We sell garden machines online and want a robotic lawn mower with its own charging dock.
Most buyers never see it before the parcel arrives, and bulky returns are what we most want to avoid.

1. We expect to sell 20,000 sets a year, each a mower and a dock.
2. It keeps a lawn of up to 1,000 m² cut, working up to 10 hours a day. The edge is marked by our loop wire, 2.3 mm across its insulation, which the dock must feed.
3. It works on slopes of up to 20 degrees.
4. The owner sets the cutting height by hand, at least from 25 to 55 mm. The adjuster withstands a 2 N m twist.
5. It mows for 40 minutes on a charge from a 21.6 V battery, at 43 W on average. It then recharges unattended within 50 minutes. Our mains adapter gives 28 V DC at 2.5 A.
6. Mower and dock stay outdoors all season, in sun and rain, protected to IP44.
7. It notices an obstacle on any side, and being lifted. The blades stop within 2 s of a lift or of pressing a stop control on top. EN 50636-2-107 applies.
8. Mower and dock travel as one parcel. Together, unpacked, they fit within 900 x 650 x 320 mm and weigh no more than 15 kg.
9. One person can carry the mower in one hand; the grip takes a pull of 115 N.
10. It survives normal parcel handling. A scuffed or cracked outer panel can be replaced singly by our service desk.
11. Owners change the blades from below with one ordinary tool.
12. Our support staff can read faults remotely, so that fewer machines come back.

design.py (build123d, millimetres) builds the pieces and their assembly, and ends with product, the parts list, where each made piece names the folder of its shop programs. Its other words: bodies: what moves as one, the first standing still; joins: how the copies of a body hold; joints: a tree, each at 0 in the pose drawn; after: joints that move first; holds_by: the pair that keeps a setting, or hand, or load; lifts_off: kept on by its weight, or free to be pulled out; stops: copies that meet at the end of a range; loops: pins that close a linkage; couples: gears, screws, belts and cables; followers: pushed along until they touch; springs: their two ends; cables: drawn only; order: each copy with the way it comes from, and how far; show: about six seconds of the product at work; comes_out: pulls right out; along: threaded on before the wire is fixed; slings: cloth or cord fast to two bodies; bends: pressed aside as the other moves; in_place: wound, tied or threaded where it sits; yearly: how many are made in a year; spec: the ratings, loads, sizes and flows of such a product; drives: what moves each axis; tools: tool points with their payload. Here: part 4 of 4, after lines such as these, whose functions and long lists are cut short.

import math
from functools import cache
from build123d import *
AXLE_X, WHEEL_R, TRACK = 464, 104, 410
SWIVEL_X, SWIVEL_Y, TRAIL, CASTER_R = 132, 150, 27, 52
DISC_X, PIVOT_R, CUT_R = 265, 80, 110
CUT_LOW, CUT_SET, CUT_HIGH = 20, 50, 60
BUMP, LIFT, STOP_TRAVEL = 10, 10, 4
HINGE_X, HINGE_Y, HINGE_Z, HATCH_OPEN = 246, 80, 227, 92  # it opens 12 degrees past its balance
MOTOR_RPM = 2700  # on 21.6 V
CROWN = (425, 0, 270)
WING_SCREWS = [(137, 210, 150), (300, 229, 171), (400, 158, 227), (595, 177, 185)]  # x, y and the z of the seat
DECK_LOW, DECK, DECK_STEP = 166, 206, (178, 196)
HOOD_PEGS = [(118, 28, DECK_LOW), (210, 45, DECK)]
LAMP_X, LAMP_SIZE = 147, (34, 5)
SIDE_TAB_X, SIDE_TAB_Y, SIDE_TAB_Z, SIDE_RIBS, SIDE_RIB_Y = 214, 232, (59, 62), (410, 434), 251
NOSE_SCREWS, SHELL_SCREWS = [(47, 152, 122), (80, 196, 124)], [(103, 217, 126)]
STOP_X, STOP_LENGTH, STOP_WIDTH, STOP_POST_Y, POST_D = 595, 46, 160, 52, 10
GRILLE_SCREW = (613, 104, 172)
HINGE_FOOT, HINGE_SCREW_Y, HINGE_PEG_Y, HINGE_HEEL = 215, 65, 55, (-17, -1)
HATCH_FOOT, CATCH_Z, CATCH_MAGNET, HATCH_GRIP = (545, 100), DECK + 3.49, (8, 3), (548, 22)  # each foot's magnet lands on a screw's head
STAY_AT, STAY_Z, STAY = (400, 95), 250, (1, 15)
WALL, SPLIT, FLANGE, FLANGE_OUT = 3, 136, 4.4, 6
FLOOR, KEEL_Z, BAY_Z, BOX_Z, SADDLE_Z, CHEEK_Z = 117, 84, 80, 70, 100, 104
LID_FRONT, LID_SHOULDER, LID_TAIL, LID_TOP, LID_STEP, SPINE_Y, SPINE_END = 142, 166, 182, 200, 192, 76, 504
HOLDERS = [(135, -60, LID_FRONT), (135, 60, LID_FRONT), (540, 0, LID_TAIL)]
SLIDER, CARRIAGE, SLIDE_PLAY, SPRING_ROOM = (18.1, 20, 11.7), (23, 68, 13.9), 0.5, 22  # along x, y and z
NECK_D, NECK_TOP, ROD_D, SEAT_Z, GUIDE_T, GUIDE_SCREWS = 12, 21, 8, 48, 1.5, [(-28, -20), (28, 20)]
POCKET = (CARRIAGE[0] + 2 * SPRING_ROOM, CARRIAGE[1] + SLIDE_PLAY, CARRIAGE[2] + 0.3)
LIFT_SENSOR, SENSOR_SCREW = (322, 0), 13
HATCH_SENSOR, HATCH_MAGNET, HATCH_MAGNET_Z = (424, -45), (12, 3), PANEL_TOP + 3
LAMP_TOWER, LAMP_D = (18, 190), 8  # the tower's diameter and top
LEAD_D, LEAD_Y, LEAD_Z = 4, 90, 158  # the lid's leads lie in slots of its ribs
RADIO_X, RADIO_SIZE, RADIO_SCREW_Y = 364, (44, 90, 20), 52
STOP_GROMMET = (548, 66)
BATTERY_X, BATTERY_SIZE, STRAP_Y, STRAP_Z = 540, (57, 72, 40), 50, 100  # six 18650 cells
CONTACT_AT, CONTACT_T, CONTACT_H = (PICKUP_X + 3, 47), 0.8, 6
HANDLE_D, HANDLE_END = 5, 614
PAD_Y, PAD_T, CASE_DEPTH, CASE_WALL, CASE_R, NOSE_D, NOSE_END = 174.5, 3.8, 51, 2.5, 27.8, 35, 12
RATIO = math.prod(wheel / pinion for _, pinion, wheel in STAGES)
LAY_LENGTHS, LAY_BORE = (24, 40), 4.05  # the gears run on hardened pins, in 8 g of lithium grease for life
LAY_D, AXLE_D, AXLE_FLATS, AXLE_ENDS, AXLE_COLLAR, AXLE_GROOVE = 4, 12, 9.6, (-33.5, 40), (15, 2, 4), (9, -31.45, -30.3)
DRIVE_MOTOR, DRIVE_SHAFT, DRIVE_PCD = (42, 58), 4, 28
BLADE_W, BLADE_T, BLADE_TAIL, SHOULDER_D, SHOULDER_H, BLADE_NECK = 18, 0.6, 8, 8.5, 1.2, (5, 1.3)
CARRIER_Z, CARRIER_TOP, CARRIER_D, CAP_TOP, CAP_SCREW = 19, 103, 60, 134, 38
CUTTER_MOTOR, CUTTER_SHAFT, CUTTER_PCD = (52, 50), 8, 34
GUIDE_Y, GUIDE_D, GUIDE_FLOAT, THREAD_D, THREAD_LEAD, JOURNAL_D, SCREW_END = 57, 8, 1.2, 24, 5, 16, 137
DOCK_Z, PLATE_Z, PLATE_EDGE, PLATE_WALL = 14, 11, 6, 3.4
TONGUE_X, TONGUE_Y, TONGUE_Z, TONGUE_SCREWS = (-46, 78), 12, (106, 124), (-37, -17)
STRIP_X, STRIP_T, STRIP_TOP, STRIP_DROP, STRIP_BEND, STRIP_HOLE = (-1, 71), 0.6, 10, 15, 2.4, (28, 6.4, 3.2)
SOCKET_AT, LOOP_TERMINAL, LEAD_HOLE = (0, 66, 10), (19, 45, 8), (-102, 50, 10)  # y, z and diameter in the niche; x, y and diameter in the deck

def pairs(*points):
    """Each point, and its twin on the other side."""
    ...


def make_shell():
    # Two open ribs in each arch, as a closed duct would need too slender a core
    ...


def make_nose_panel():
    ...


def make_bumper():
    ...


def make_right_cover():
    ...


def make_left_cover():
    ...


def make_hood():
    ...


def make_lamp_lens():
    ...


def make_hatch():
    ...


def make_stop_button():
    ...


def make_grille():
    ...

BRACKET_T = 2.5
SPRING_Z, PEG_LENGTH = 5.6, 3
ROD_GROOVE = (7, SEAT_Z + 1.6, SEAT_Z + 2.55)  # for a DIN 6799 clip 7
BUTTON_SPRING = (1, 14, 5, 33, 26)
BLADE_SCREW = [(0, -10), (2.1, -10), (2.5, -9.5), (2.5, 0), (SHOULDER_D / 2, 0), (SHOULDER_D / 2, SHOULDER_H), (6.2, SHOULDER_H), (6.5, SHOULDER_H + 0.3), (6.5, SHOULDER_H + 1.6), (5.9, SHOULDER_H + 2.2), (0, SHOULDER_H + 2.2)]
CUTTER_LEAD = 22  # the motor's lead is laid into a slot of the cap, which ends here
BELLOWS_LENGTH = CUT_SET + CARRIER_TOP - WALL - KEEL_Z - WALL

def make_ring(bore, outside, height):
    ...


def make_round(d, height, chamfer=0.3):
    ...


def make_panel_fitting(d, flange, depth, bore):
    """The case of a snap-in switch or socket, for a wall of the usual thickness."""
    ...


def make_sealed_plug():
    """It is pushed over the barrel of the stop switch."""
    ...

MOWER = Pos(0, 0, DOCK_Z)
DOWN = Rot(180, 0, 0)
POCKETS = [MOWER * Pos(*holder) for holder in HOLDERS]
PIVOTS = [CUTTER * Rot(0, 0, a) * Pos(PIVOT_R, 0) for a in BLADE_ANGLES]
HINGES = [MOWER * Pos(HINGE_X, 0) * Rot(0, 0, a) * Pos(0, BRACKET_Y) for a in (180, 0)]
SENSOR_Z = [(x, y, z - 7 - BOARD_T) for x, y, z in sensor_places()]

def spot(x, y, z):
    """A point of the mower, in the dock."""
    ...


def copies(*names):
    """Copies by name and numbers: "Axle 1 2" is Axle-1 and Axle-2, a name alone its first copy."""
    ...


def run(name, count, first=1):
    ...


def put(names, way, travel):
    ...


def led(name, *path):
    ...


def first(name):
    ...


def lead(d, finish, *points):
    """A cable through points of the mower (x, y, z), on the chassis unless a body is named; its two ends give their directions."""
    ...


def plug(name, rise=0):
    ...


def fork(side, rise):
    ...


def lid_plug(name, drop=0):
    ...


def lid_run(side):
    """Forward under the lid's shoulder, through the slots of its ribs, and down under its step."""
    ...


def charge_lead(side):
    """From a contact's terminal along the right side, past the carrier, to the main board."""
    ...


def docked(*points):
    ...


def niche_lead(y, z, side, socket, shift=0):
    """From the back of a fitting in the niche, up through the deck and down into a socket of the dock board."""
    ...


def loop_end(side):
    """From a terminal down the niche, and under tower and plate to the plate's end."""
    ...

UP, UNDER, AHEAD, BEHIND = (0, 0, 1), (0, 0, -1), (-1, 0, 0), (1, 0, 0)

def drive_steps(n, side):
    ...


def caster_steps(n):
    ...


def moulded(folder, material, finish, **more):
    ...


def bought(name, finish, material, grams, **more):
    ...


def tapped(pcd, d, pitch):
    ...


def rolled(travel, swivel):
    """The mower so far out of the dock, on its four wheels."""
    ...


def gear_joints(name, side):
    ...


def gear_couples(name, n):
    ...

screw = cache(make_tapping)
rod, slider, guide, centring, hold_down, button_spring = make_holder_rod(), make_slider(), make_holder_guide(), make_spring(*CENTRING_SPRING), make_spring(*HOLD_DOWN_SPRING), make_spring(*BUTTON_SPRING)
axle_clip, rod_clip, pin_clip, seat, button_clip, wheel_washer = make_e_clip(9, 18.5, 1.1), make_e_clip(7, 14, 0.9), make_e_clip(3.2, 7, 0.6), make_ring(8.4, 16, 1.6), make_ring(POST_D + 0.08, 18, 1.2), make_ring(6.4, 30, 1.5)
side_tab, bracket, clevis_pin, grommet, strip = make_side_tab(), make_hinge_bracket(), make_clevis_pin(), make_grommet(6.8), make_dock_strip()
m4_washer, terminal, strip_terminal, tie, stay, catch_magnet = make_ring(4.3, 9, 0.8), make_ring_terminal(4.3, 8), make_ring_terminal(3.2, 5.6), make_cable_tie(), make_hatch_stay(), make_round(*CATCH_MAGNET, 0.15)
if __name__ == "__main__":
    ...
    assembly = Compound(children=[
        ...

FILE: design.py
        *[pocket * rod for pocket in POCKETS],  # Holder rod
        *[pocket * Pos(0, 0, POCKET[2]) * guide for pocket in POCKETS],  # Holder guide
        *[pocket * Pos(x, y, POCKET[2] + GUIDE_T) * screw(3.5, 13) for pocket in POCKETS for x, y in GUIDE_SCREWS],  # Guide screw
        *[pocket * Pos(side * CARRIAGE[0] / 2, 0, SPRING_Z) * Rot(0, side * 90, 0) * centring for pocket in POCKETS for side in (-1, 1)],  # Centring spring
        *[pocket * Pos(0, side * SLIDER[1] / 2, SPRING_Z) * Rot(-side * 90, 0, 0) * centring for pocket in POCKETS for side in (-1, 1)],  # Centring spring
        *[pocket * Pos(0, 0, NECK_TOP + WALL) * hold_down for pocket in POCKETS],  # Hold-down spring
        *[pocket * Pos(0, 0, SEAT_Z) * seat for pocket in POCKETS],  # Spring seat
        *[pocket * Pos(0, 0, ROD_GROOVE[1]) * rod_clip for pocket in POCKETS],  # Rod clip
        POCKETS[0] * Pos(0, 0, 0.6) * make_round(6, 2, 0.1),  # Bump magnet-1

        MOWER * make_shell(),  # Shell-1
        *[MOWER * turn * side_tab for turn in (Pos(0, 0, sum(SIDE_TAB_Z)) * DOWN, Pos())],  # Side tab
        MOWER * make_nose_panel(),  # Nose panel-1
        MOWER * make_bumper(),  # Bumper-1
        *[MOWER * Pos(x, y, z - 4.4) * DOWN * screw(4.2, 16) for x, y, z in pairs(*SHELL_SCREWS, *NOSE_SCREWS)],  # Bumper screw
        MOWER * make_left_cover(),  # Left cover-1
        MOWER * make_right_cover(),  # Right cover-1
        *[MOWER * Pos(x, y, z - 2.5) * DOWN * screw(4.2, 13) for x, y, z in pairs(*WING_SCREWS)],  # Cover screw
        MOWER * make_grille(),  # Grille-1
        *[MOWER * Pos(x, y, z - WALL) * DOWN * screw(4.2, 16) for x, y, z in pairs(GRILLE_SCREW)],  # Grille screw
        MOWER * make_hood(),  # Hood-1
        MOWER * make_lamp_lens(),  # Lamp lens-1
        *[MOWER * Pos(x, y, z) * grommet for x, y, z in pairs(*HOOD_PEGS)],  # Hood grommet
        MOWER * Pos(*LIFT_SENSOR, DECK) * make_ring(4.3, 15, 3),  # Lift magnet-1
        MOWER * Pos(*LIFT_SENSOR, DECK + 3) * make_ring(4, 9, 1),  # Magnet clip-1
        MOWER * make_hatch(),  # Hatch-1
        *[hinge * Pos(0, 0, HINGE_FOOT + BRACKET_T) * bracket for hinge in HINGES],  # Hinge bracket
        *[MOWER * Pos(x, y, HINGE_FOOT + BRACKET_T) * screw(3.5, 13) for x, y in pairs((HINGE_X, HINGE_SCREW_Y))],  # Hinge screw
        *[hinge * Pos(0, 0, HINGE_Z) * Rot(-90, 0, 0) * clevis_pin for hinge in HINGES],  # Hinge pin
        *[MOWER * Pos(HINGE_X, side * (HINGE_Y + 1.8), HINGE_Z) * Rot(-side * 90, 0, 0) * pin_clip for side in (-1, 1)],  # Hinge clip
        *[MOWER * Pos(x, y, DECK) * stay for x, y in pairs(STAY_AT)],  # Hatch stay
        *[MOWER * Pos(x, y) * place * screw(4.2, 13) for place in (Pos(0, 0, DECK + STAY[0]), Pos(0, 0, STAY_Z - STAY[0]) * DOWN) for x, y in pairs(STAY_AT)],  # Stay screw
        *[MOWER * Pos(x, y, DECK) * screw(4.2, 9.5) for x, y in pairs(HATCH_FOOT)],  # Catch screw
        *[MOWER * Pos(x, y, CATCH_Z) * catch_magnet for x, y in pairs(HATCH_FOOT)],  # Catch magnet
        MOWER * Pos(*HATCH_SENSOR, HATCH_MAGNET_Z) * make_round(*HATCH_MAGNET, 0.15),  # Hatch magnet-1
        MOWER * make_stop_button(),  # Stop button-1
        *[MOWER * Pos(x, y, DECK) * button_spring for x, y in pairs((STOP_X, STOP_POST_Y))],  # Button spring
        *[MOWER * Pos(x, y, DECK - 19.2) * button_clip for x, y in pairs((STOP_X, STOP_POST_Y))],  # Button clip
        MOWER * Pos(STOP_X, 0, DECK) * make_panel_fitting(12, 16, 22, 6.2),  # Stop switch-1
        MOWER * Pos(STOP_X, 0, DECK - 3) * make_round(6, 17),  # Stop plunger-1
        MOWER * Pos(STOP_X, 0, DECK - 22) * make_sealed_plug(),  # Stop plug-1
    ])

CHARCOAL, WHITE, BLACK = "#3a3b3d plastic", "#efebe6 plastic", "#232426 plastic"
WHEEL_MOTOR, DISC_MOTOR = "brushless motor 42 mm 24 V 25 W 3000 rpm with Hall sensors and two ball bearings", "brushless motor 52 mm 24 V 56 W 3000 rpm with Hall sensors, sealed ball bearings and shaft seal"
STOP_SWITCH = "snap-in plunger switch IP67 12 mm, normally closed, opens after 1 mm of its 5 mm travel, 24 V 3 A"
TAPPINGS = {"2.9x8": ["Board screw", "Dock board screw"], "2.9x9.5": ["Strip screw"], "2.9x13": ["Gear cover screw"], "3.5x13": ["Cap screw", "Guide screw", "Hinge screw"], "4.2x9.5": ["Catch screw"],
            "4.2x13": ["Tongue screw", "Strap screw", "Knob screw", "Cover screw", "Stay screw"], "4.2x16": ["Dock screw", "Case screw", "Bumper screw", "Grille screw"]}
LOCKED = {"Contact screw": "ISO7045 M4x40", "Motor screw": "ISO7045 M3x8", "Cutter screw": "ISO7045 M4x8", "Guard screw": "ISO7045 M4x12", "Wheel screw": "ISO7380 M6x16", "Disc screw": "ISO4017 M5x12"}
STANDARD = {"Contact nut": "ISO10511 M4", "Contact washer": "ISO7089 M4", "Contact seal": "ORING 4x1.5", "Bolt seal": "ORING 5x1.5", "Cutter seal": "ORING 45x2", "Catch magnet": "MAGNET 8x3",
            "Blade nut": "ISO7040 M5", "Blade washer": "ISO7089 M5", "Stud nut": "ISO4032 M4", "Hatch magnet": "MAGNET 12x3", "Guide rod": "ISO2338 8x100", "Axle clip": "DIN6799 9", "Rod clip": "DIN6799 7", "Hinge clip": "DIN6799 3.2",
            "Spring seat": "ISO7089 M8", "Case seal": "ORING 37x2", "Knob seal": "ORING 16x2", "Bump magnet": "MAGNET 6x2"}
BEARINGS = {"Axle": ("6001-2RS 12 x 28 x 8", 22), "Swivel": ("608-2RS 8 x 22 x 7", 12), "Caster": ("608-2RS 8 x 22 x 7", 12)}
NUMBERED = [(1, "left", -1), (2, "right", 1)]
UNDOCKED = {"travel": 190}  # the shell floats only once its nose is clear of the dock

DOCK = copies("Dock plate", "Dock tower", "Dock cap", "Dock head", "Dock tongue", "Dock strip 1 2", "Strip terminal 1 2", run("Strip screw", 4), "Tongue screw 1 2", run("Dock screw", 8),
              "Dock board", "Dock board screw 1 2", "Supply socket", "Loop terminal 1 2")

product = {
    "name": "Robotic lawn mower with charging dock",
    "yearly": 20000,
    "pieces": {
        **{name: moulded(name.lower().replace(" ", "_"), material, finish) for material, finish, names in [
            ("PP", CHARCOAL, ["Shell", "Side tab", "Nose panel", "Bumper", "Grille"]), ("PA6", CHARCOAL, ["Caster half", "Caster lid"]), ("TPE", "#3a3b3d rubber", ["Hub cap"]),
            ("PP", BLACK, ["Dock plate", "Dock tower", "Dock cap", "Dock head", "Guard"]),
            ("PP-GF30", BLACK, ["Lower chassis", "Upper chassis", "Wheel"]),
            ("ASA", WHITE, ["Left cover", "Right cover", "Hood", "Hatch"]),
            ("ASA", "#e0201c plastic", ["Stop button"]), ("ASA", "#d8d8d4 plastic", ["Knob"]),
            ("PA6-GF30", BLACK, ["Gear case", "Gear cover", "First gear", "Carrier", "Carrier cap", "Carriage", "Dock tongue"]),
            ("acetal (POM)", "white plastic", ["Slider", "Height screw"]),
            ("PC", "#55585c plastic", ["Lamp lens"]), ("PC", "clear", ["Display window"]),
            ("TPE", "#2a2a2b rubber", ["Tyre"]), ("rubber EPDM", "black rubber", ["Bellows"]), ("silicone", "grey rubber", ["Keymat"]), ("foam", "black foam", ["Battery pad", "Window gasket"]),
            ("sintered steel", "steel", ["Motor pinion", "Second gear", "Output gear"]), ("case-hardening steel 16MnCr5", "steel", ["Second pinion"]),
            ("stainless steel 303", "stainless steel", ["Axle"]), ("stainless steel 304", "stainless steel", ["Holder rod", "Holder guide", "Centring spring", "Button spring"]),
            ("bolt steel 23MnB4", "zinc steel", ["Handle"]), ("aluminium EN AW-5754", "aluminium", ["Disc"]), ("structural steel S355", "zinc steel", ["Hinge bracket", "Caster stem"]), ("galvanised steel DX51D", "zinc steel", ["Battery strap"]),
            ("stainless steel 420", "stainless steel", ["Blade"]), ("sintered stainless steel", "stainless steel", ["Disc hub", "Wheel hub"]), ("phosphor bronze", "nickel", ["Dock strip"]),
            ("FR4", "green", ["Main board", "Front board", "Panel board", "Sensor board", "Dock board"])] for name in names},
        "Hold-down spring": moulded("hold_down_spring", "stainless steel 304", "stainless steel"),
        "Contact spring": moulded("contact_spring", "phosphor bronze", "nickel", flexible=True),
        "Blade screw": moulded("blade_screw", "bolt steel 23MnB4", "zinc steel", threads=[{"male": True, "d": 5, "pitch": 0.8, "from": [0, 0, -BLADE_NECK[1] - 0.8], "to": [0, 0, BLADE_SCREW[0][1]]}]),
        **{name: {"bought": f"TAPPING {size}"} for size, names in TAPPINGS.items() for name in names},
        **{name: {"bought": size} for name, size in STANDARD.items()},
        **{name: {"bought": f"{size} with locking patch"} for name, size in LOCKED.items()},
        **{f"{place} bearing {race}": bought(f"sealed ball bearing {size}", "steel", "steel", share * grams) for place, (size, grams) in BEARINGS.items() for race, share in (("outer", 0.75), ("inner", 0.25))},
        "Lift magnet": bought("NdFeB ring magnet 15 x 4.3 x 3", "nickel", "steel", 3.6), "Magnet clip": bought("push-on retaining clip for a 4 mm stud", "stainless steel", "stainless steel", 0.2),
        **{name: bought(f"hex flange screw for plastics 5 x {length}", "zinc steel", "steel", length / 5, threads=[{"male": True, "d": 5, "pitch": -2.2, "from": [0, 0, 0], "to": [0, 0, -length]}])
           for name, length in (("Chassis bolt", 20), ("Handle bolt", 25))},
        **{f"{place} ring": bought(f"corrugated tolerance ring {size.split(' x ', 1)[1]}", "stainless steel", "stainless steel", grams / 14) for place, (size, grams) in BEARINGS.items()},
        **{name: bought(f"hardened and ground dowel pin ISO 8734 {LAY_D} x {length}, 58 HRC", "steel", "steel", length / 10) for name, length in zip(("First pin", "Second pin"), LAY_LENGTHS)},
        "Height pointer": bought("stainless dowel pin 4 x 80", "stainless steel", "stainless steel", 8), "Pointer grommet": bought("sealing grommet 11 x 3 for a 4 mm rod", "black rubber", "rubber EPDM", 1),
        "Lamp": bought("snap-in LED lamp IP67 8 mm, 3 V 15 mA", "green plastic", "plastic", 2),
        "Loop terminal": bought("snap-in push terminal 8 mm for wire to 2.5 mm2, 50 V 5 A", "black plastic", "plastic", 3),
        "Bellows tie": bought("cable tie 4.8 x 300", "black plastic", "PA6", 1.4, flexible=True),
        "Hatch stay": bought("polyester retaining strap 15 x 1 with two eyelets", "black fabric", "fabric", 3),
        "Contact terminal": bought("crimp ring terminal M4, 1 mm2", "nickel", "copper", 0.7), "Strip terminal": bought("crimp ring terminal M3, 1 mm2", "nickel", "copper", 0.5),
        "Stop plug": bought("sealed two-pole plug for a 12 mm switch", "black rubber", "rubber EPDM", 2),
        "Wheel stator": bought(WHEEL_MOTOR, "aluminium", "steel", 290, threads=tapped(DRIVE_PCD, 3, 0.5)),
        "Wheel rotor": bought(WHEEL_MOTOR, "steel", "steel", 90),
        "Cutter stator": bought(DISC_MOTOR, "aluminium", "steel", 410, threads=tapped(CUTTER_PCD, 4, 0.7)),
        "Cutter rotor": bought(DISC_MOTOR, "steel", "steel", 140, threads=[{"male": False, "d": 5, "pitch": 0.8, "from": [0, 0, 15], "to": [0, 0, 3]}]),
        "Battery": bought("lithium-ion battery pack 21.6 V 1.9 Ah, six 18650 cells with protection board and thermistor", "#2a62b8 plastic", "plastic", 380),
        "Radio unit": bought("4G, GNSS and Bluetooth unit 5 V 2 W with built-in antennas", "grey plastic", "plastic", 80),
        "Display": bought("graphic LCD module 128 x 64, 3.3 V", "#8fa58c glass", "glass", 28),
        "Pickup coil": bought("ferrite rod inductor 10 mH, 11 x 22", "copper", "ferrite", 9),
        "Stop switch": bought(STOP_SWITCH, "black plastic", "plastic", 6), "Stop plunger": bought(STOP_SWITCH, "black plastic", "plastic", 1),
        "Supply socket": bought("snap-in DC socket IP67 30 V 5 A", "black plastic", "plastic", 4),
        "Chassis seal": bought("EPDM foam sealing cord 3 x 3.4", "grey foam", "foam", 6),
        "Vent membrane": bought("weldable pressure vent 9 mm, ePTFE on PP fleece, IP67", "white plastic", "PP", 0.02),
        "Lip seal": bought("shaft seal DIN 3760 12 x 30 x 7", "black rubber", "rubber NBR", 5),
        "Hood grommet": bought("grommet 7 x 11 x 3", "black rubber", "rubber EPDM", 1), "Cable grommet": bought("cable grommet 3 x 11 x 3", "black rubber", "rubber EPDM", 1),
        "Wheel washer": bought("mudguard washer 6.4 x 30 x 1.5", "stainless steel", "stainless steel", 8), "Disc washer": bought("washer ISO 7093 M5", "zinc steel", "steel", 1.5),
        "Handle washer": bought("thick washer DIN 7349 M5", "zinc steel", "steel", 2.4),
        "Swivel spacer": bought("spacer sleeve 8.2 x 11 x 12", "stainless steel", "stainless steel", 4),
        "Button clip": bought("push-on retaining clip for a 10 mm stud", "stainless steel", "stainless steel", 0.7),
        "Stem pin": bought("spring pin ISO 8752 2.5 x 12", "stainless steel", "stainless steel", 0.3),
        "Hinge pin": bought("grooved clevis pin 4 x 9", "stainless steel", "stainless steel", 1),
        **{name: bought("push-on retaining clip for an 8 mm shaft", "stainless steel", "stainless steel", 0.5) for name in ("Stem retainer", "Wheel retainer")},
    },
    "bodies": {
        "dock": DOCK,
        # The keymat's keys flex onto their switches, and have no joints
        "chassis": copies("Lower chassis", "Upper chassis", "Chassis seal", "Vent membrane", run("Chassis bolt", 10), run("Bolt seal", 6), "Handle", "Handle washer 1 2", "Handle bolt 1 2", "Battery", "Battery pad", "Battery strap", "Strap screw 1 2",
                          "Main board", "Front board", "Panel board", "Sensor board 1 2", run("Board screw", 14), "Radio unit", "Display", "Display window", "Window gasket", "Keymat", "Pickup coil 1 2", "Cable grommet",
                          "Lamp", "Pointer grommet", run("Stud nut", 4),
                          *(f"Contact {piece} 1 2" for piece in ("spring", "washer", "screw", "seal", "terminal", "nut")),
                          "Gear case 1 2", "Gear cover 1 2", "Case seal 1 2", run("Case screw", 4), run("Gear cover screw", 6), "Wheel stator 1 2", run("Motor screw", 8), "First pin 1 2", "Second pin 1 2",
                          "Lip seal 1 2", *(run(f"{place} {piece}", 4) for place in ("Axle", "Swivel") for piece in ("ring", "bearing outer")),
                          "Guide rod 1 2", "Bellows", "Bellows tie 1", "Knob seal", "Holder guide 1 2 3", run("Guide screw", 6)),
        **{f"{name} {body}": copies(*names) for n, name, _ in NUMBERED for body, names in {
            "wheel": [f"{piece} {n}" for piece in ("Wheel", "Wheel hub", "Tyre", "Wheel washer", "Wheel screw", "Axle", "Axle clip", "Output gear")] + [run("Axle bearing inner", 2, 2 * n - 1)],
            "rotor": [f"Wheel rotor {n}", f"Motor pinion {n}"], "first gear": [f"First gear {n}"], "second gear": [f"Second gear {n}", f"Second pinion {n}"],
            "swivel": [f"Caster stem {n}", f"Stem pin {n}", f"Swivel spacer {n}", f"Stem retainer {n}", *(run(piece, 2, 2 * n - 1) for piece in ("Swivel bearing inner", "Caster bearing inner", "Wheel retainer"))],
            "caster": [f"Caster half {n}", f"Caster lid {n}", *(run(piece, 2, 2 * n - 1) for piece in ("Hub cap", "Caster ring", "Caster bearing outer"))]}.items()},
        "knob": copies("Height screw", "Knob", "Knob screw"),
        "carrier": copies("Carrier", "Carrier cap", run("Cap screw", 4), "Cutter stator", "Cutter seal", "Cutter screw 1 2", "Guard", "Guard screw 1 2", "Bellows tie 2", "Height pointer"),
        "disc": copies("Cutter rotor", "Disc hub", "Disc", "Disc washer", "Disc screw", "Blade screw 1 2 3", "Blade washer 1 2 3", "Blade nut 1 2 3"),
        **{f"blade {n}": copies(f"Blade {n}") for n in (1, 2, 3)},
        **{f"carriage {n}": copies(f"Carriage {n}", *(run("Centring spring", 2, 2 * n + k) for k in (-1, 5))) for n in (1, 2, 3)},
        **{f"holder {n}": copies(*(f"{piece} {n}" for piece in ("Slider", "Holder rod", "Spring seat", "Rod clip", "Hold-down spring")), *["Bump magnet"][:n == 1]) for n in (1, 2, 3)},
        "shell": copies("Shell", "Side tab 1 2", "Nose panel", "Bumper", run("Bumper screw", 6), "Left cover", "Right cover", run("Cover screw", 8), "Grille", "Grille screw 1 2", "Hood", "Lamp lens", run("Hood grommet", 4),
                        "Lift magnet", "Magnet clip", "Hinge bracket 1 2", "Hinge screw 1 2", "Hinge pin 1 2", "Hinge clip 1 2", "Hatch stay 1 2", "Stay screw 1 2", "Catch screw 1 2", "Button spring 1 2", "Stop switch", "Stop plug"),
        "hatch": copies("Hatch", "Stay screw 3 4", "Catch magnet 1 2", "Hatch magnet"),
        "stop button": copies("Stop button", "Button clip 1 2"),
        "stop plunger": copies("Stop plunger"),
    },
    "joins": [
        *([f"Axle ring-{k}", f"Gear case-{(k + 1) // 2}", "press"] for k in (1, 2, 3, 4)),
        *([f"{pin}-{n}", f"Gear case-{n}", "press"] for n in (1, 2) for pin in ("First pin", "Second pin")),
        *([f"Swivel ring-{k}", "Lower chassis-1", "press"] for k in (1, 2, 3, 4)),
        *([f"Wheel retainer-{k}", f"Caster stem-{(k + 1) // 2}", "clamp"] for k in (1, 2, 3, 4)),
        *([f"{piece}-{k}", f"Caster {'lid' if k % 2 else 'half'}-{(k + 1) // 2}", "press"] for k in (1, 2, 3, 4) for piece in ("Caster ring", "Hub cap")),
        *([f"{place} bearing outer-{k}", f"{place} ring-{k}", "press"] for k in (1, 2, 3, 4) for place in BEARINGS),
        *([f"{a}-{n}", f"{b}-{n}", how] for n in (1, 2) for a, b, how in (("Tyre", "Wheel", "overmould"), ("Wheel hub", "Wheel", "press"), ("Lip seal", "Gear case", "press"), ("Motor pinion", "Wheel rotor", "glue"), ("Second gear", "Second pinion", "press"),
                                                                         ("Caster lid", "Caster half", "weld"), ("Stem pin", "Caster stem", "press"), ("Stem retainer", "Caster stem", "clamp"))),
        *([f"{a}-{n}", f"{b}-1", how] for n in (1, 2) for a, b, how in (("Guide rod", "Lower chassis", "press"), ("Pickup coil", "Front board", "solder"), ("Side tab", "Shell", "weld"), ("Catch magnet", "Hatch", "glue"))),
        *([f"Button clip-{n}", "Stop button-1", "clamp"] for n in (1, 2)),
        *([f"Holder rod-{n}", f"Slider-{n}", "press"] for n in (1, 2, 3)),
        *(["Hood-1", f"Hood grommet-{k}", "press"] for k in (1, 2, 3, 4)),
        ["Bump magnet-1", "Holder rod-1", "glue"], ["Magnet clip-1", "Shell-1", "clamp"], ["Lamp lens-1", "Hood-1", "glue"], ["Display-1", "Panel board-1", "solder"],
        ["Battery pad-1", "Battery-1", "glue"], ["Stop switch-1", "Shell-1", "snap"], ["Supply socket-1", "Dock tower-1", "snap"], ["Bellows-1", "Lower chassis-1", "press"],
        ["Stop plug-1", "Stop switch-1", "press"], ["Hatch magnet-1", "Hatch-1", "glue"], ["Height pointer-1", "Carrier cap-1", "glue"], ["Lamp-1", "Upper chassis-1", "snap"],
        ["Vent membrane-1", "Lower chassis-1", "weld"],
        *([f"Loop terminal-{n}", "Dock tower-1", "snap"] for n in (1, 2)),
        ["Bellows tie-1", "Bellows-1", "clamp"],
    ],
    "joints": [
        # The mower rolls freely on its four wheels, and steers by them
        {"name": "travel", "type": "slide", "on": "dock", "moves": "chassis", "at": spot(AXLE_X, 0, 0), "axis": [1, 0, 0], "range": [0, UNDOCKED["travel"]], "lifts_off": True, "comes_out": True},
        *({"name": f"{name} wheel", "type": "hinge", "on": "chassis", "moves": f"{name} wheel", "at": spot(AXLE_X, side * PAD_Y, WHEEL_R), "axis": [0, 1, 0]} for _, name, side in NUMBERED),
        *(joint for _, name, side in NUMBERED for joint in gear_joints(name, side)),
        *({"name": f"{name} swivel", "type": "hinge", "on": "chassis", "moves": f"{name} swivel", "at": spot(SWIVEL_X, side * SWIVEL_Y, 146), "axis": [0, 0, 1]} for _, name, side in NUMBERED),
        *({"name": f"{name} caster", "type": "hinge", "on": f"{name} swivel", "moves": f"{name} caster", "at": spot(SWIVEL_X + TRAIL, side * SWIVEL_Y, CASTER_R), "axis": [0, 1, 0]} for _, name, side in NUMBERED),
        {"name": "knob", "type": "hinge", "on": "chassis", "moves": "knob", "at": spot(DISC_X, 0, LID_TOP), "axis": [0, 0, -1], "range": [(cut - CUT_SET) * 360 / THREAD_LEAD for cut in (CUT_LOW, CUT_HIGH)],
         "holds_by": ["Knob seal-1", "Height screw-1"]},
        {"name": "cutting height", "type": "slide", "on": "chassis", "moves": "carrier", "at": spot(DISC_X, 0, CUT_SET + CARRIER_TOP), "axis": [0, 0, 1], "range": [CUT_LOW - CUT_SET, CUT_HIGH - CUT_SET]},
        {"name": "cutter", "type": "hinge", "on": "carrier", "moves": "disc", "at": spot(DISC_X, 0, CUT_SET + CARRIER_Z), "axis": [0, 0, 1]},
        *({"name": f"blade {n}", "type": "hinge", "on": "disc", "moves": f"blade {n}", "at": list(pivot.position), "axis": [0, 0, 1]} for n, pivot in enumerate(PIVOTS, 1)),
        *({"name": "bump" if n == 1 else f"carriage {n}", "type": "slide", "on": "chassis", "moves": f"carriage {n}", "at": spot(x, y, z + SPRING_Z), "axis": [1, 0, 0], "range": [-BUMP, BUMP], "after": UNDOCKED}
          for n, (x, y, z) in enumerate(HOLDERS, 1)),
        *({"name": "side bump" if n == 1 else f"holder {n}", "type": "slide", "on": f"carriage {n}", "moves": f"holder {n}", "at": spot(x, y, z + SPRING_Z), "axis": [0, 1, 0], "range": [-BUMP, BUMP], "after": UNDOCKED}
          for n, (x, y, z) in enumerate(HOLDERS, 1)),
        # The shell rests on all three holders alike and can also tilt and yaw on them
        {"name": "lift", "type": "slide", "on": "holder 1", "moves": "shell", "at": spot(*HOLDERS[0][:2], DECK_LOW), "axis": [0, 0, 1], "range": [0, LIFT], "after": UNDOCKED},
        # Two magnets keep the hatch shut, and its weight keeps it open against the stays; a hand holds it only in between
        {"name": "hatch", "type": "hinge", "on": "shell", "moves": "hatch", "at": spot(HINGE_X, 0, HINGE_Z), "axis": [0, -1, 0], "range": [0, HATCH_OPEN], "holds_by": "hand"},
        {"name": "stop button", "type": "slide", "on": "shell", "moves": "stop button", "at": spot(STOP_X, 0, DECK), "axis": [0, 0, -1], "range": [0, STOP_TRAVEL]},
        {"name": "stop plunger", "type": "slide", "on": "shell", "moves": "stop plunger", "at": spot(STOP_X, 0, DECK), "axis": [0, 0, -1], "range": [0, STOP_TRAVEL + 1]},
    ],
    "followers": [{"joint": "stop plunger", "between": ["Stop plunger-1", "Stop button-1"], "toward": -1}],
    "loops": [{"between": [f"holder {n}", "shell"], "type": "slot", "at": spot(x, y, z + NECK_TOP + 8), "axis": [0, 1, 0], "along": [0, 0, 1]} for n, (x, y, z) in list(enumerate(HOLDERS, 1))[1:]],
    "couples": [
        *(couple for n, name, _ in NUMBERED for couple in gear_couples(name, n)),
        {"follows": "cutting height", "drive": "knob", "ratio": THREAD_LEAD / 360, "between": ["Carrier cap-1", "Height screw-1"]},
    ],
    "stops": [
        {"joint": "cutting height", "at": CUT_LOW - CUT_SET, "between": ["Carrier cap-1", "Lower chassis-1"]}, {"joint": "cutting height", "at": CUT_HIGH - CUT_SET, "between": ["Carrier cap-1", "Height screw-1"]},
        *({"joint": joint, "at": end, "between": between} for joint, between in (("bump", ["Carriage-1", "Upper chassis-1"]), ("side bump", ["Slider-1", "Carriage-1"])) for end in (-BUMP, BUMP)),
        {"joint": "lift", "at": 0, "between": ["Shell-1", "Slider-1"]}, {"joint": "lift", "at": LIFT, "between": ["Shell-1", "Spring seat-1"]},
        {"joint": "hatch", "at": 0, "between": ["Catch magnet-1", "Catch screw-1"]},
        {"joint": "stop button", "at": 0, "between": ["Button clip-1", "Shell-1"]}, {"joint": "stop button", "at": STOP_TRAVEL, "between": ["Stop button-1", "Shell-1"]},
    ],
    "springs": [
        *({"copy": f"Centring spring-{2 * n - (side < 0)}", "from": [f"carriage {n}", spot(x + side * CARRIAGE[0] / 2, y, z + SPRING_Z)], "to": ["chassis", spot(x + side * POCKET[0] / 2, y, z + SPRING_Z)]}
          for n, (x, y, z) in enumerate(HOLDERS, 1) for side in (-1, 1)),
        *({"copy": f"Centring spring-{2 * n + 6 - (side < 0)}", "from": [f"holder {n}", spot(x, y + side * SLIDER[1] / 2, z + SPRING_Z)], "to": [f"carriage {n}", spot(x, y + side * (SLIDER[1] / 2 + SPRING_ROOM), z + SPRING_Z)]}
          for n, (x, y, z) in enumerate(HOLDERS, 1) for side in (-1, 1)),
        *({"copy": f"Hold-down spring-{n}", "from": ["shell", spot(x, y, z + NECK_TOP + WALL)], "to": [f"holder {n}", spot(x, y, z + SEAT_Z)]} for n, (x, y, z) in enumerate(HOLDERS, 1)),
        *({"copy": f"Button spring-{n}", "from": ["shell", spot(x, y, DECK)], "to": ["stop button", spot(x, y, DECK + BUTTON_SPRING[4])]} for n, (x, y) in enumerate(pairs((STOP_X, STOP_POST_Y)), 1)),
        # The bellows is a seal, which stretches as a spring does
        {"copy": "Bellows-1", "from": ["chassis", spot(DISC_X, 0, KEEL_Z + WALL)], "to": ["carrier", spot(DISC_X, 0, KEEL_Z + WALL + BELLOWS_LENGTH)]},
    ],
    "slings": [[f"Hatch stay-{n}", "shell", "hatch"] for n in (1, 2)],
    "bends": [[f"Contact spring-{n}", f"Dock strip-{n}"] for n in (1, 2)],
    "drives": [
        *({"joint": f"{name} wheel", "by": [f"Wheel stator-{n}", f"Wheel rotor-{n}"], "rated": 4, "peak": 7.4, "speed": round(MOTOR_RPM * 6 / RATIO), "brake": False} for n, name, _ in NUMBERED),
        {"joint": "cutter", "by": ["Cutter stator-1", "Cutter rotor-1"], "rated": 0.18, "peak": 0.36, "speed": MOTOR_RPM * 6, "brake": False},
    ],
    "tools": [{"on": "Disc-1", "at": spot(DISC_X, 0, CUT_SET), "payload_kg": 0}],
    # Rails. Battery 21.6 V, 2 A in work and 10 A peak, with its thermistor on a third lead, through the main board's 10 A fuse to three bridges.
    # The panel's power key switches the regulators on and off, and held for 5 s it cuts them whatever the processor does; the dock feeds them too, so that a flat mower wakes in it.
    # They give 12 V 0.1 A (gate drive), 5 V 1 A (radio, the motors' Hall sensors, buzzer) and 3.3 V 0.2 A (processor, stop latch, tilt sensor and gyro, panel, lamp, sensor and front boards).
    # Charge: adapter 28 V 2.5 A, supply socket, dock board with its 3 A fuse, strips, contact springs, studs, charge leads, diode, charger (2 A, then 25.2 V; only at 0 to 45 C; off unless the processor enables it), battery.
    # The dock board also drives the boundary loop, through two push terminals.
    # Motors: one bridge each (3.5 A, 6.5 A peak), limited to 2.4 A for a wheel and 5.8 A for the cutter, by an eight-core lead with three phases and the Hall sensors, which are the encoders.
    # Stop switch: opening it trips a latch, which without the processor parts the bridges from the battery and makes them brake, until the start key is pressed. A lasting lift trips it too.
    # The blades start only once the hatch is shut and the buzzer has sounded. Bump and lift sensors read their magnets in three axes; a lift by the handle is told by the gyro.
    # Sensors, lamp, radio and stop switch plug into the panel board, in the lid; leads of unlike pin-out differ in pin count. One ten-core lead, whose loop lets the lid rise by 200 mm, joins that to the main board.
    "cables": [
        *(lead(4.5, "black rubber", (AXLE_X, side * 62.5, WHEEL_R + 13, (0, -side, 0)), (442, side * 40, 125), (404, side * 42, 136), plug(f"{name} motor", 10), plug(f"{name} motor")) for _, name, side in NUMBERED),
        *(lead(d, colour, (BATTERY_X - 25.5, y, 121, AHEAD), (470, y, 124), (400, y, 128), (plug("battery")[0], y, 114, UNDER), (plug("battery")[0], y, plug("battery")[2], UNDER))
          for y, d, colour in ((-4, 2.6, "red plastic"), (0, 2.6, "black plastic"), (4, 1.4, "white plastic"))),
        lead(4.5, "black rubber", ("carrier", DISC_X + CUTTER_LEAD, 0, CUT_SET + 72, UP), ("carrier", DISC_X + CUTTER_LEAD, 0, CUT_SET + 106, UP), ("carrier", 306, 0, CUT_SET + 125, BEHIND), (325, 0, 154, UNDER), plug("cutter")),
        *(lead(2.2, colour, *charge_lead(side)) for side, colour in ((-1, "black plastic"), (1, "red plastic"))),
        lead(LEAD_D, "grey plastic", (CONTACT_AT[0] + 9, 0, 129.4, BEHIND), (110, -4, 130), (160, -22, 128), (222, -70, 125), fork(-1, 2.4), (288, -78, 128), (315, -60, 131), plug("front", 8), plug("front")),
        lead(5.5, "black rubber", lid_plug("main"), lid_plug("main", 18), (468, 0, 178), (484, -22, 160), (458, -44, 150), (425, -26, 148), (395, 10, 148), (352, 34, 146), plug("lid", 16), plug("lid")),
        lead(LEAD_D, "grey plastic", lid_plug("bump"), lid_plug("bump", 24), *lid_run(-1), (164, -63, 128), (HOLDERS[0][0] + 4, HOLDERS[0][1], SENSOR_Z[0][2] - 2.8, AHEAD)),
        lead(3, "grey plastic", lid_plug("lamp"), lid_plug("lamp", 24), *lid_run(1), (170, 50, 131), (154, 16, 131), (LAMP_X, 0, 150, UP), (LAMP_X, 0, LAMP_TOWER[1] - 14, UP)),
        lead(LEAD_D, "grey plastic", lid_plug("lift"), lid_plug("lift", 28), (396, -24, 167), (356, -28, 165), (338, -22, 168), (336, -10, 181), (LIFT_SENSOR[0] + 5, 0, SENSOR_Z[1][2] - 2.8, AHEAD)),
        lead(LEAD_D, "grey plastic", lid_plug("radio"), lid_plug("radio", 20), (RADIO_X + RADIO_SIZE[0] / 2, 20, LID_TOP - WALL - 4 - RADIO_SIZE[2] * 0.7, AHEAD)),
        lead(3.2, "black rubber", ("shell", STOP_X, 0, DECK - 31, UNDER), ("shell", STOP_X + 2, 24, DECK - 46, (0, 1, 0)), (592, 66, 170), (568, 68, 187), (*STOP_GROMMET, LID_SHOULDER + 3, UNDER), (*STOP_GROMMET, LID_SHOULDER - 6, UNDER),
             (526, 60, 146), (490, 42, 160), lid_plug("stop", 26)[:3] + (UP,), lid_plug("stop")[:3] + (UP,)),
        *(lead(2, colour, ("dock", STRIP_X[0] - 3, side * STRIP_HOLE[1], TONGUE_Z[1] + 2.3, AHEAD), ("dock", -14, side * STRIP_HOLE[1], TONGUE_Z[1] + 1.5, AHEAD), ("dock", -30, side * STRIP_HOLE[1], TONGUE_Z[1] + 1.5, AHEAD), ("dock", -55, side * 4, 135),
               ("dock", -73, side * 2, 122, UNDER), ("dock", -73, side * 2, 106.6, UNDER)) for side, colour in ((-1, "black plastic"), (1, "red plastic"))),
        lead(3, "black rubber", *niche_lead(*SOCKET_AT[:2], 1, 22)),
        *(lead(2, "green plastic", *niche_lead(side * LOOP_TERMINAL[0], LOOP_TERMINAL[1], -1, -24, side * 1.25)) for side in (-1, 1)),
        # The boundary wire leaves along the plate's middle, which leads the mower in. Its way round the lawn is left out, and it comes back beside itself
        lead(2.3, "green plastic", *docked(*loop_end(-1), (660, 0, 1.3, (0, 1, 0)), *(point[:3] + tuple(tuple(-v for v in way) for way in point[3:]) for point in loop_end(1)[::-1]))),
    ],
    "order": [
        *drive_steps(1, -1), *drive_steps(2, 1), *caster_steps(1), *caster_steps(2),
        *({"group": f"wheel {n}", "steps": [first(f"Wheel {n}"), {"put": copies(f"Tyre {n}"), "in_place": "poured"}, put(f"Wheel hub {n}", (0, -side, 0), 35)]} for n, _, side in NUMBERED),  # the tyre is injected over the wheel in its mould
        *({"group": f"holder {n}", "steps": [first(f"Slider {n}"), put(f"Holder rod {n}", UNDER, 60), *[put("Bump magnet", UNDER, 10)][:n == 1]]} for n in (1, 2, 3)),
        *({"group": f"carriage {n}", "steps": [first(f"Carriage {n}"), put(f"@holder {n}", UNDER, 60), put(run("Centring spring", 2, 2 * n + 5), UNDER, 20)]} for n in (1, 2, 3)),
        *({"group": f"contact {n}", "steps": [first(f"Contact screw {n}"), put(f"Contact spring {n}", UP, 45), put(f"Contact washer {n}", UP, 40), put(f"Stud nut {n}", UP, 40), put(f"Contact seal {n}", UP, 40)]} for n in (1, 2)),
        {"group": "carrier", "steps": [first("Carrier"), put("Cutter seal", UP, 110), put(["Cutter stator", "Cutter rotor"], UP, 110), put("Cutter screw 1 2", UNDER, 20),
                                       put("Carrier cap", UP, 20), put(run("Cap screw", 4), UP, 20), put("Height pointer", UP, 20), put("Height screw", UP, 60)]},
        {"group": "disc", "steps": [first("Disc"), put("Blade 1 2 3", UP, 20), put("Blade screw 1 2 3", UP, 20), put("Blade washer 1 2 3", UNDER, 20), put("Blade nut 1 2 3", UNDER, 20)]},
        {"group": "front board", "steps": [first("Front board"), put("Pickup coil 1 2", UNDER, 10)]},
        {"group": "panel", "steps": [first("Panel board"), put("Display", UP, 15), put("Keymat", UP, 15)]},
        {"group": "lid", "steps": [
            first("Upper chassis"), put("Window gasket", UNDER, 100), put("Display window", UNDER, 100), put("@panel", UNDER, 100), put(run("Board screw", 4, 5), UNDER, 100), put("Sensor board 1 2", UNDER, 70), put(run("Board screw", 4, 9), UNDER, 70),
            put("Radio unit", UNDER, 80), put("Board screw 13 14", UNDER, 70), put(["Cable grommet", "Pointer grommet", "Lamp"], UP, 50), *(put(f"@carriage {n}", UP, 20) for n in (1, 2, 3)), put(run("Centring spring", 6), UP, 20),
            put("Holder guide 1 2 3", UP, 50), put(run("Guide screw", 6), UP, 20)]},
        {"group": "hatch", "steps": [first("Hatch"), put(["Catch magnet 1 2", "Hatch magnet"], UNDER, 30), put("Stay screw 3 4", UNDER, 50)]},
        {"group": "hood", "steps": [first("Hood"), put("Lamp lens", UNDER, 60)]},
        {"group": "shell", "steps": [
            first("Shell"), *(led(f"Side tab {n}", (0, -side * 3, 0), (0, 0, -20)) for n, _, side in NUMBERED), put("Bumper", UNDER, 80), put("Bumper screw 1 2", UNDER, 80),
            put("Nose panel", UP, 80), put(run("Bumper screw", 4, 3), UNDER, 80), put(["Left cover", "Right cover"], UP, 60),
            put(run("Cover screw", 8), UNDER, 190), put("Grille", UNDER, 130), put("Grille screw 1 2", UNDER, 130), put(run("Hood grommet", 4), UP, 70), put("Lift magnet", UP, 60), put("Magnet clip", UP, 60), put("Hinge bracket 1 2", UP, 40),
            put("Hinge screw 1 2", UP, 40), put("Catch screw 1 2", UP, 60), put("Stay screw 1 2", UP, 70), put(["Stop switch", "Stop plunger"], UP, 60), put("Button spring 1 2", UP, 50), put("Stop button", UP, 60), put("Button clip 1 2", UNDER, 140)]},
        {"group": "mower", "steps": [
            first("Lower chassis"), put("Vent membrane", UP, 60), put("Swivel ring 1 3", UNDER, 30), put("Swivel ring 2 4", UP, 20), put(["Swivel bearing outer 1 3", "Swivel bearing inner 1 3"], UNDER, 30), put("Swivel spacer 1 2", UP, 30),
            put(["Swivel bearing outer 2 4", "Swivel bearing inner 2 4"], UP, 20),
            *(led(f"@drive {n}", (0, -side * 42, 0), (0, 0, 90)) for n, _, side in NUMBERED), *(put(run("Case screw", 2, 2 * n - 1), (0, side, 0), 30) for n, _, side in NUMBERED),
            put("Guide rod 1 2", UP, 70), put("Bellows", UP, 70), {"put": copies("Bellows tie 1"), "in_place": "tied"}, put("@carrier", UP, 150), {"put": copies("Bellows tie 2"), "in_place": "tied"},
            put("@front board", UP, 50), *(put(f"@contact {n}", UNDER, 70) for n in (1, 2)), put("Stud nut 3 4", UP, 20),
            put("Contact terminal 1 2", UP, 20), put("Contact nut 1 2", UP, 20),
            put("Main board", UP, 60), put(run("Board screw", 4), UP, 60), put("Battery", UP, 70), put("Battery pad", UP, 30), put("Battery strap", UP, 50), put("Strap screw 1 2", UP, 60),
            put("Chassis seal", UP, 100), put("@lid", UP, 110), put("Bolt seal 1 2", UNDER, 40), put(run("Chassis bolt", 10), UNDER, 90),
            put("Handle", UNDER, 70), put("Handle washer 1 2", UNDER, 60), put("Handle bolt 1 2", UNDER, 90), put("Knob seal", UP, 30), put("Knob", UP, 30), put("Knob screw", UP, 30),
            put("Guard", UNDER, 30), put("Guard screw 1 2", UNDER, 30), put("Disc hub", UNDER, 30), put("@disc", UNDER, 30), put("Disc washer", UNDER, 20), put("Disc screw", UNDER, 30),
            *(step for n, _, side in NUMBERED for step in (put(f"@caster {n}", UNDER, 100), put(f"Stem retainer {n}", UP, 20), put(f"@wheel {n}", (0, side, 0), 40), put(f"Wheel washer {n}", (0, side, 0), 20), put(f"Wheel screw {n}", (0, side, 0), 30))),
            put("@shell", UP, 200), put("Stop plug", UNDER, 15), put("Hold-down spring 1 2 3", UP, 70), put("Spring seat 1 2 3", UP, 60), *(led(f"Rod clip {n}", (-12, 0, 0), (0, 0, 60)) for n in (1, 2, 3)), put("@hatch", UP, 70),
            *(step for n, _, side in NUMBERED for step in (led(f"Hinge pin {n}", (0, -side * 11, 0), (-40, 0, 0), (0, 0, 40)), led(f"Hinge clip {n}", (-40, 0, 0), (0, 0, 40)))),
            {"put": copies("Hatch stay 1 2"), "in_place": "threaded"},  # each stay is screwed on with the hatch open
            put("@hood", UP, 70)]},
        {"group": "tongue", "steps": [first("Dock tongue"), put("Dock strip 1 2", UP, 25), put("Strip terminal 1 2", UP, 10), put(run("Strip screw", 4), UP, 20)]},
        {"group": "tower", "steps": [first("Dock tower"), put(["Supply socket", "Loop terminal 1 2"], AHEAD, 30), put("Dock board", UP, 40), put("Dock board screw 1 2", UP, 40), put("@tongue", UP, 30), put("Tongue screw 1 2", UP, 40)]},
        first("Dock plate"), put("@tower", UP, 140), put("Dock screw 1 2", UP, 130), put("Dock head", UP, 40), put(run("Dock screw", 4, 3), UP, 90), put("Dock cap", UP, 110), put("Dock screw 7 8", UNDER, 130),
        put("@mower", BEHIND, 700),
    ],
    "show": [
        {"move": rolled(70, 180), "seconds": 0.7}, {"move": rolled(190, 180), "seconds": 0.8},
        {"move": {"hatch": HATCH_OPEN, "side bump": BUMP}, "seconds": 0.6}, {"move": {"knob": -1800, "side bump": 0}, "seconds": 0.8}, {"move": {"hatch": 0, "cutter": -360}, "seconds": 0.6},
        {"move": {**rolled(120, 360), "cutter": -1080}, "seconds": 0.8, "steady": True}, {"move": {**rolled(40, 360), "cutter": -1800}, "seconds": 0.8, "steady": True},
        {"move": {"bump": BUMP, "lift": LIFT, "stop button": STOP_TRAVEL, "cutter": -1980}, "seconds": 0.4}, {"move": {**rolled(0, 360), "bump": 0, "lift": 0, "stop button": 0}, "seconds": 0.6},
    ],
    "spec": {"size": [None, None, CROWN[2] + DOCK_Z], "grams": 13600, "volts": 21.6, "watts": 43, "ip": 44, "run_hours": 0.67,
             "loads": [{"on": "Handle-1", "newtons": 115, "way": [1, 0, 0], "at": spot(HANDLE_END, 0, SPLIT - FLANGE - HANDLE_D / 2)}, {"joint": "knob", "newton_metres": 2}]},
}
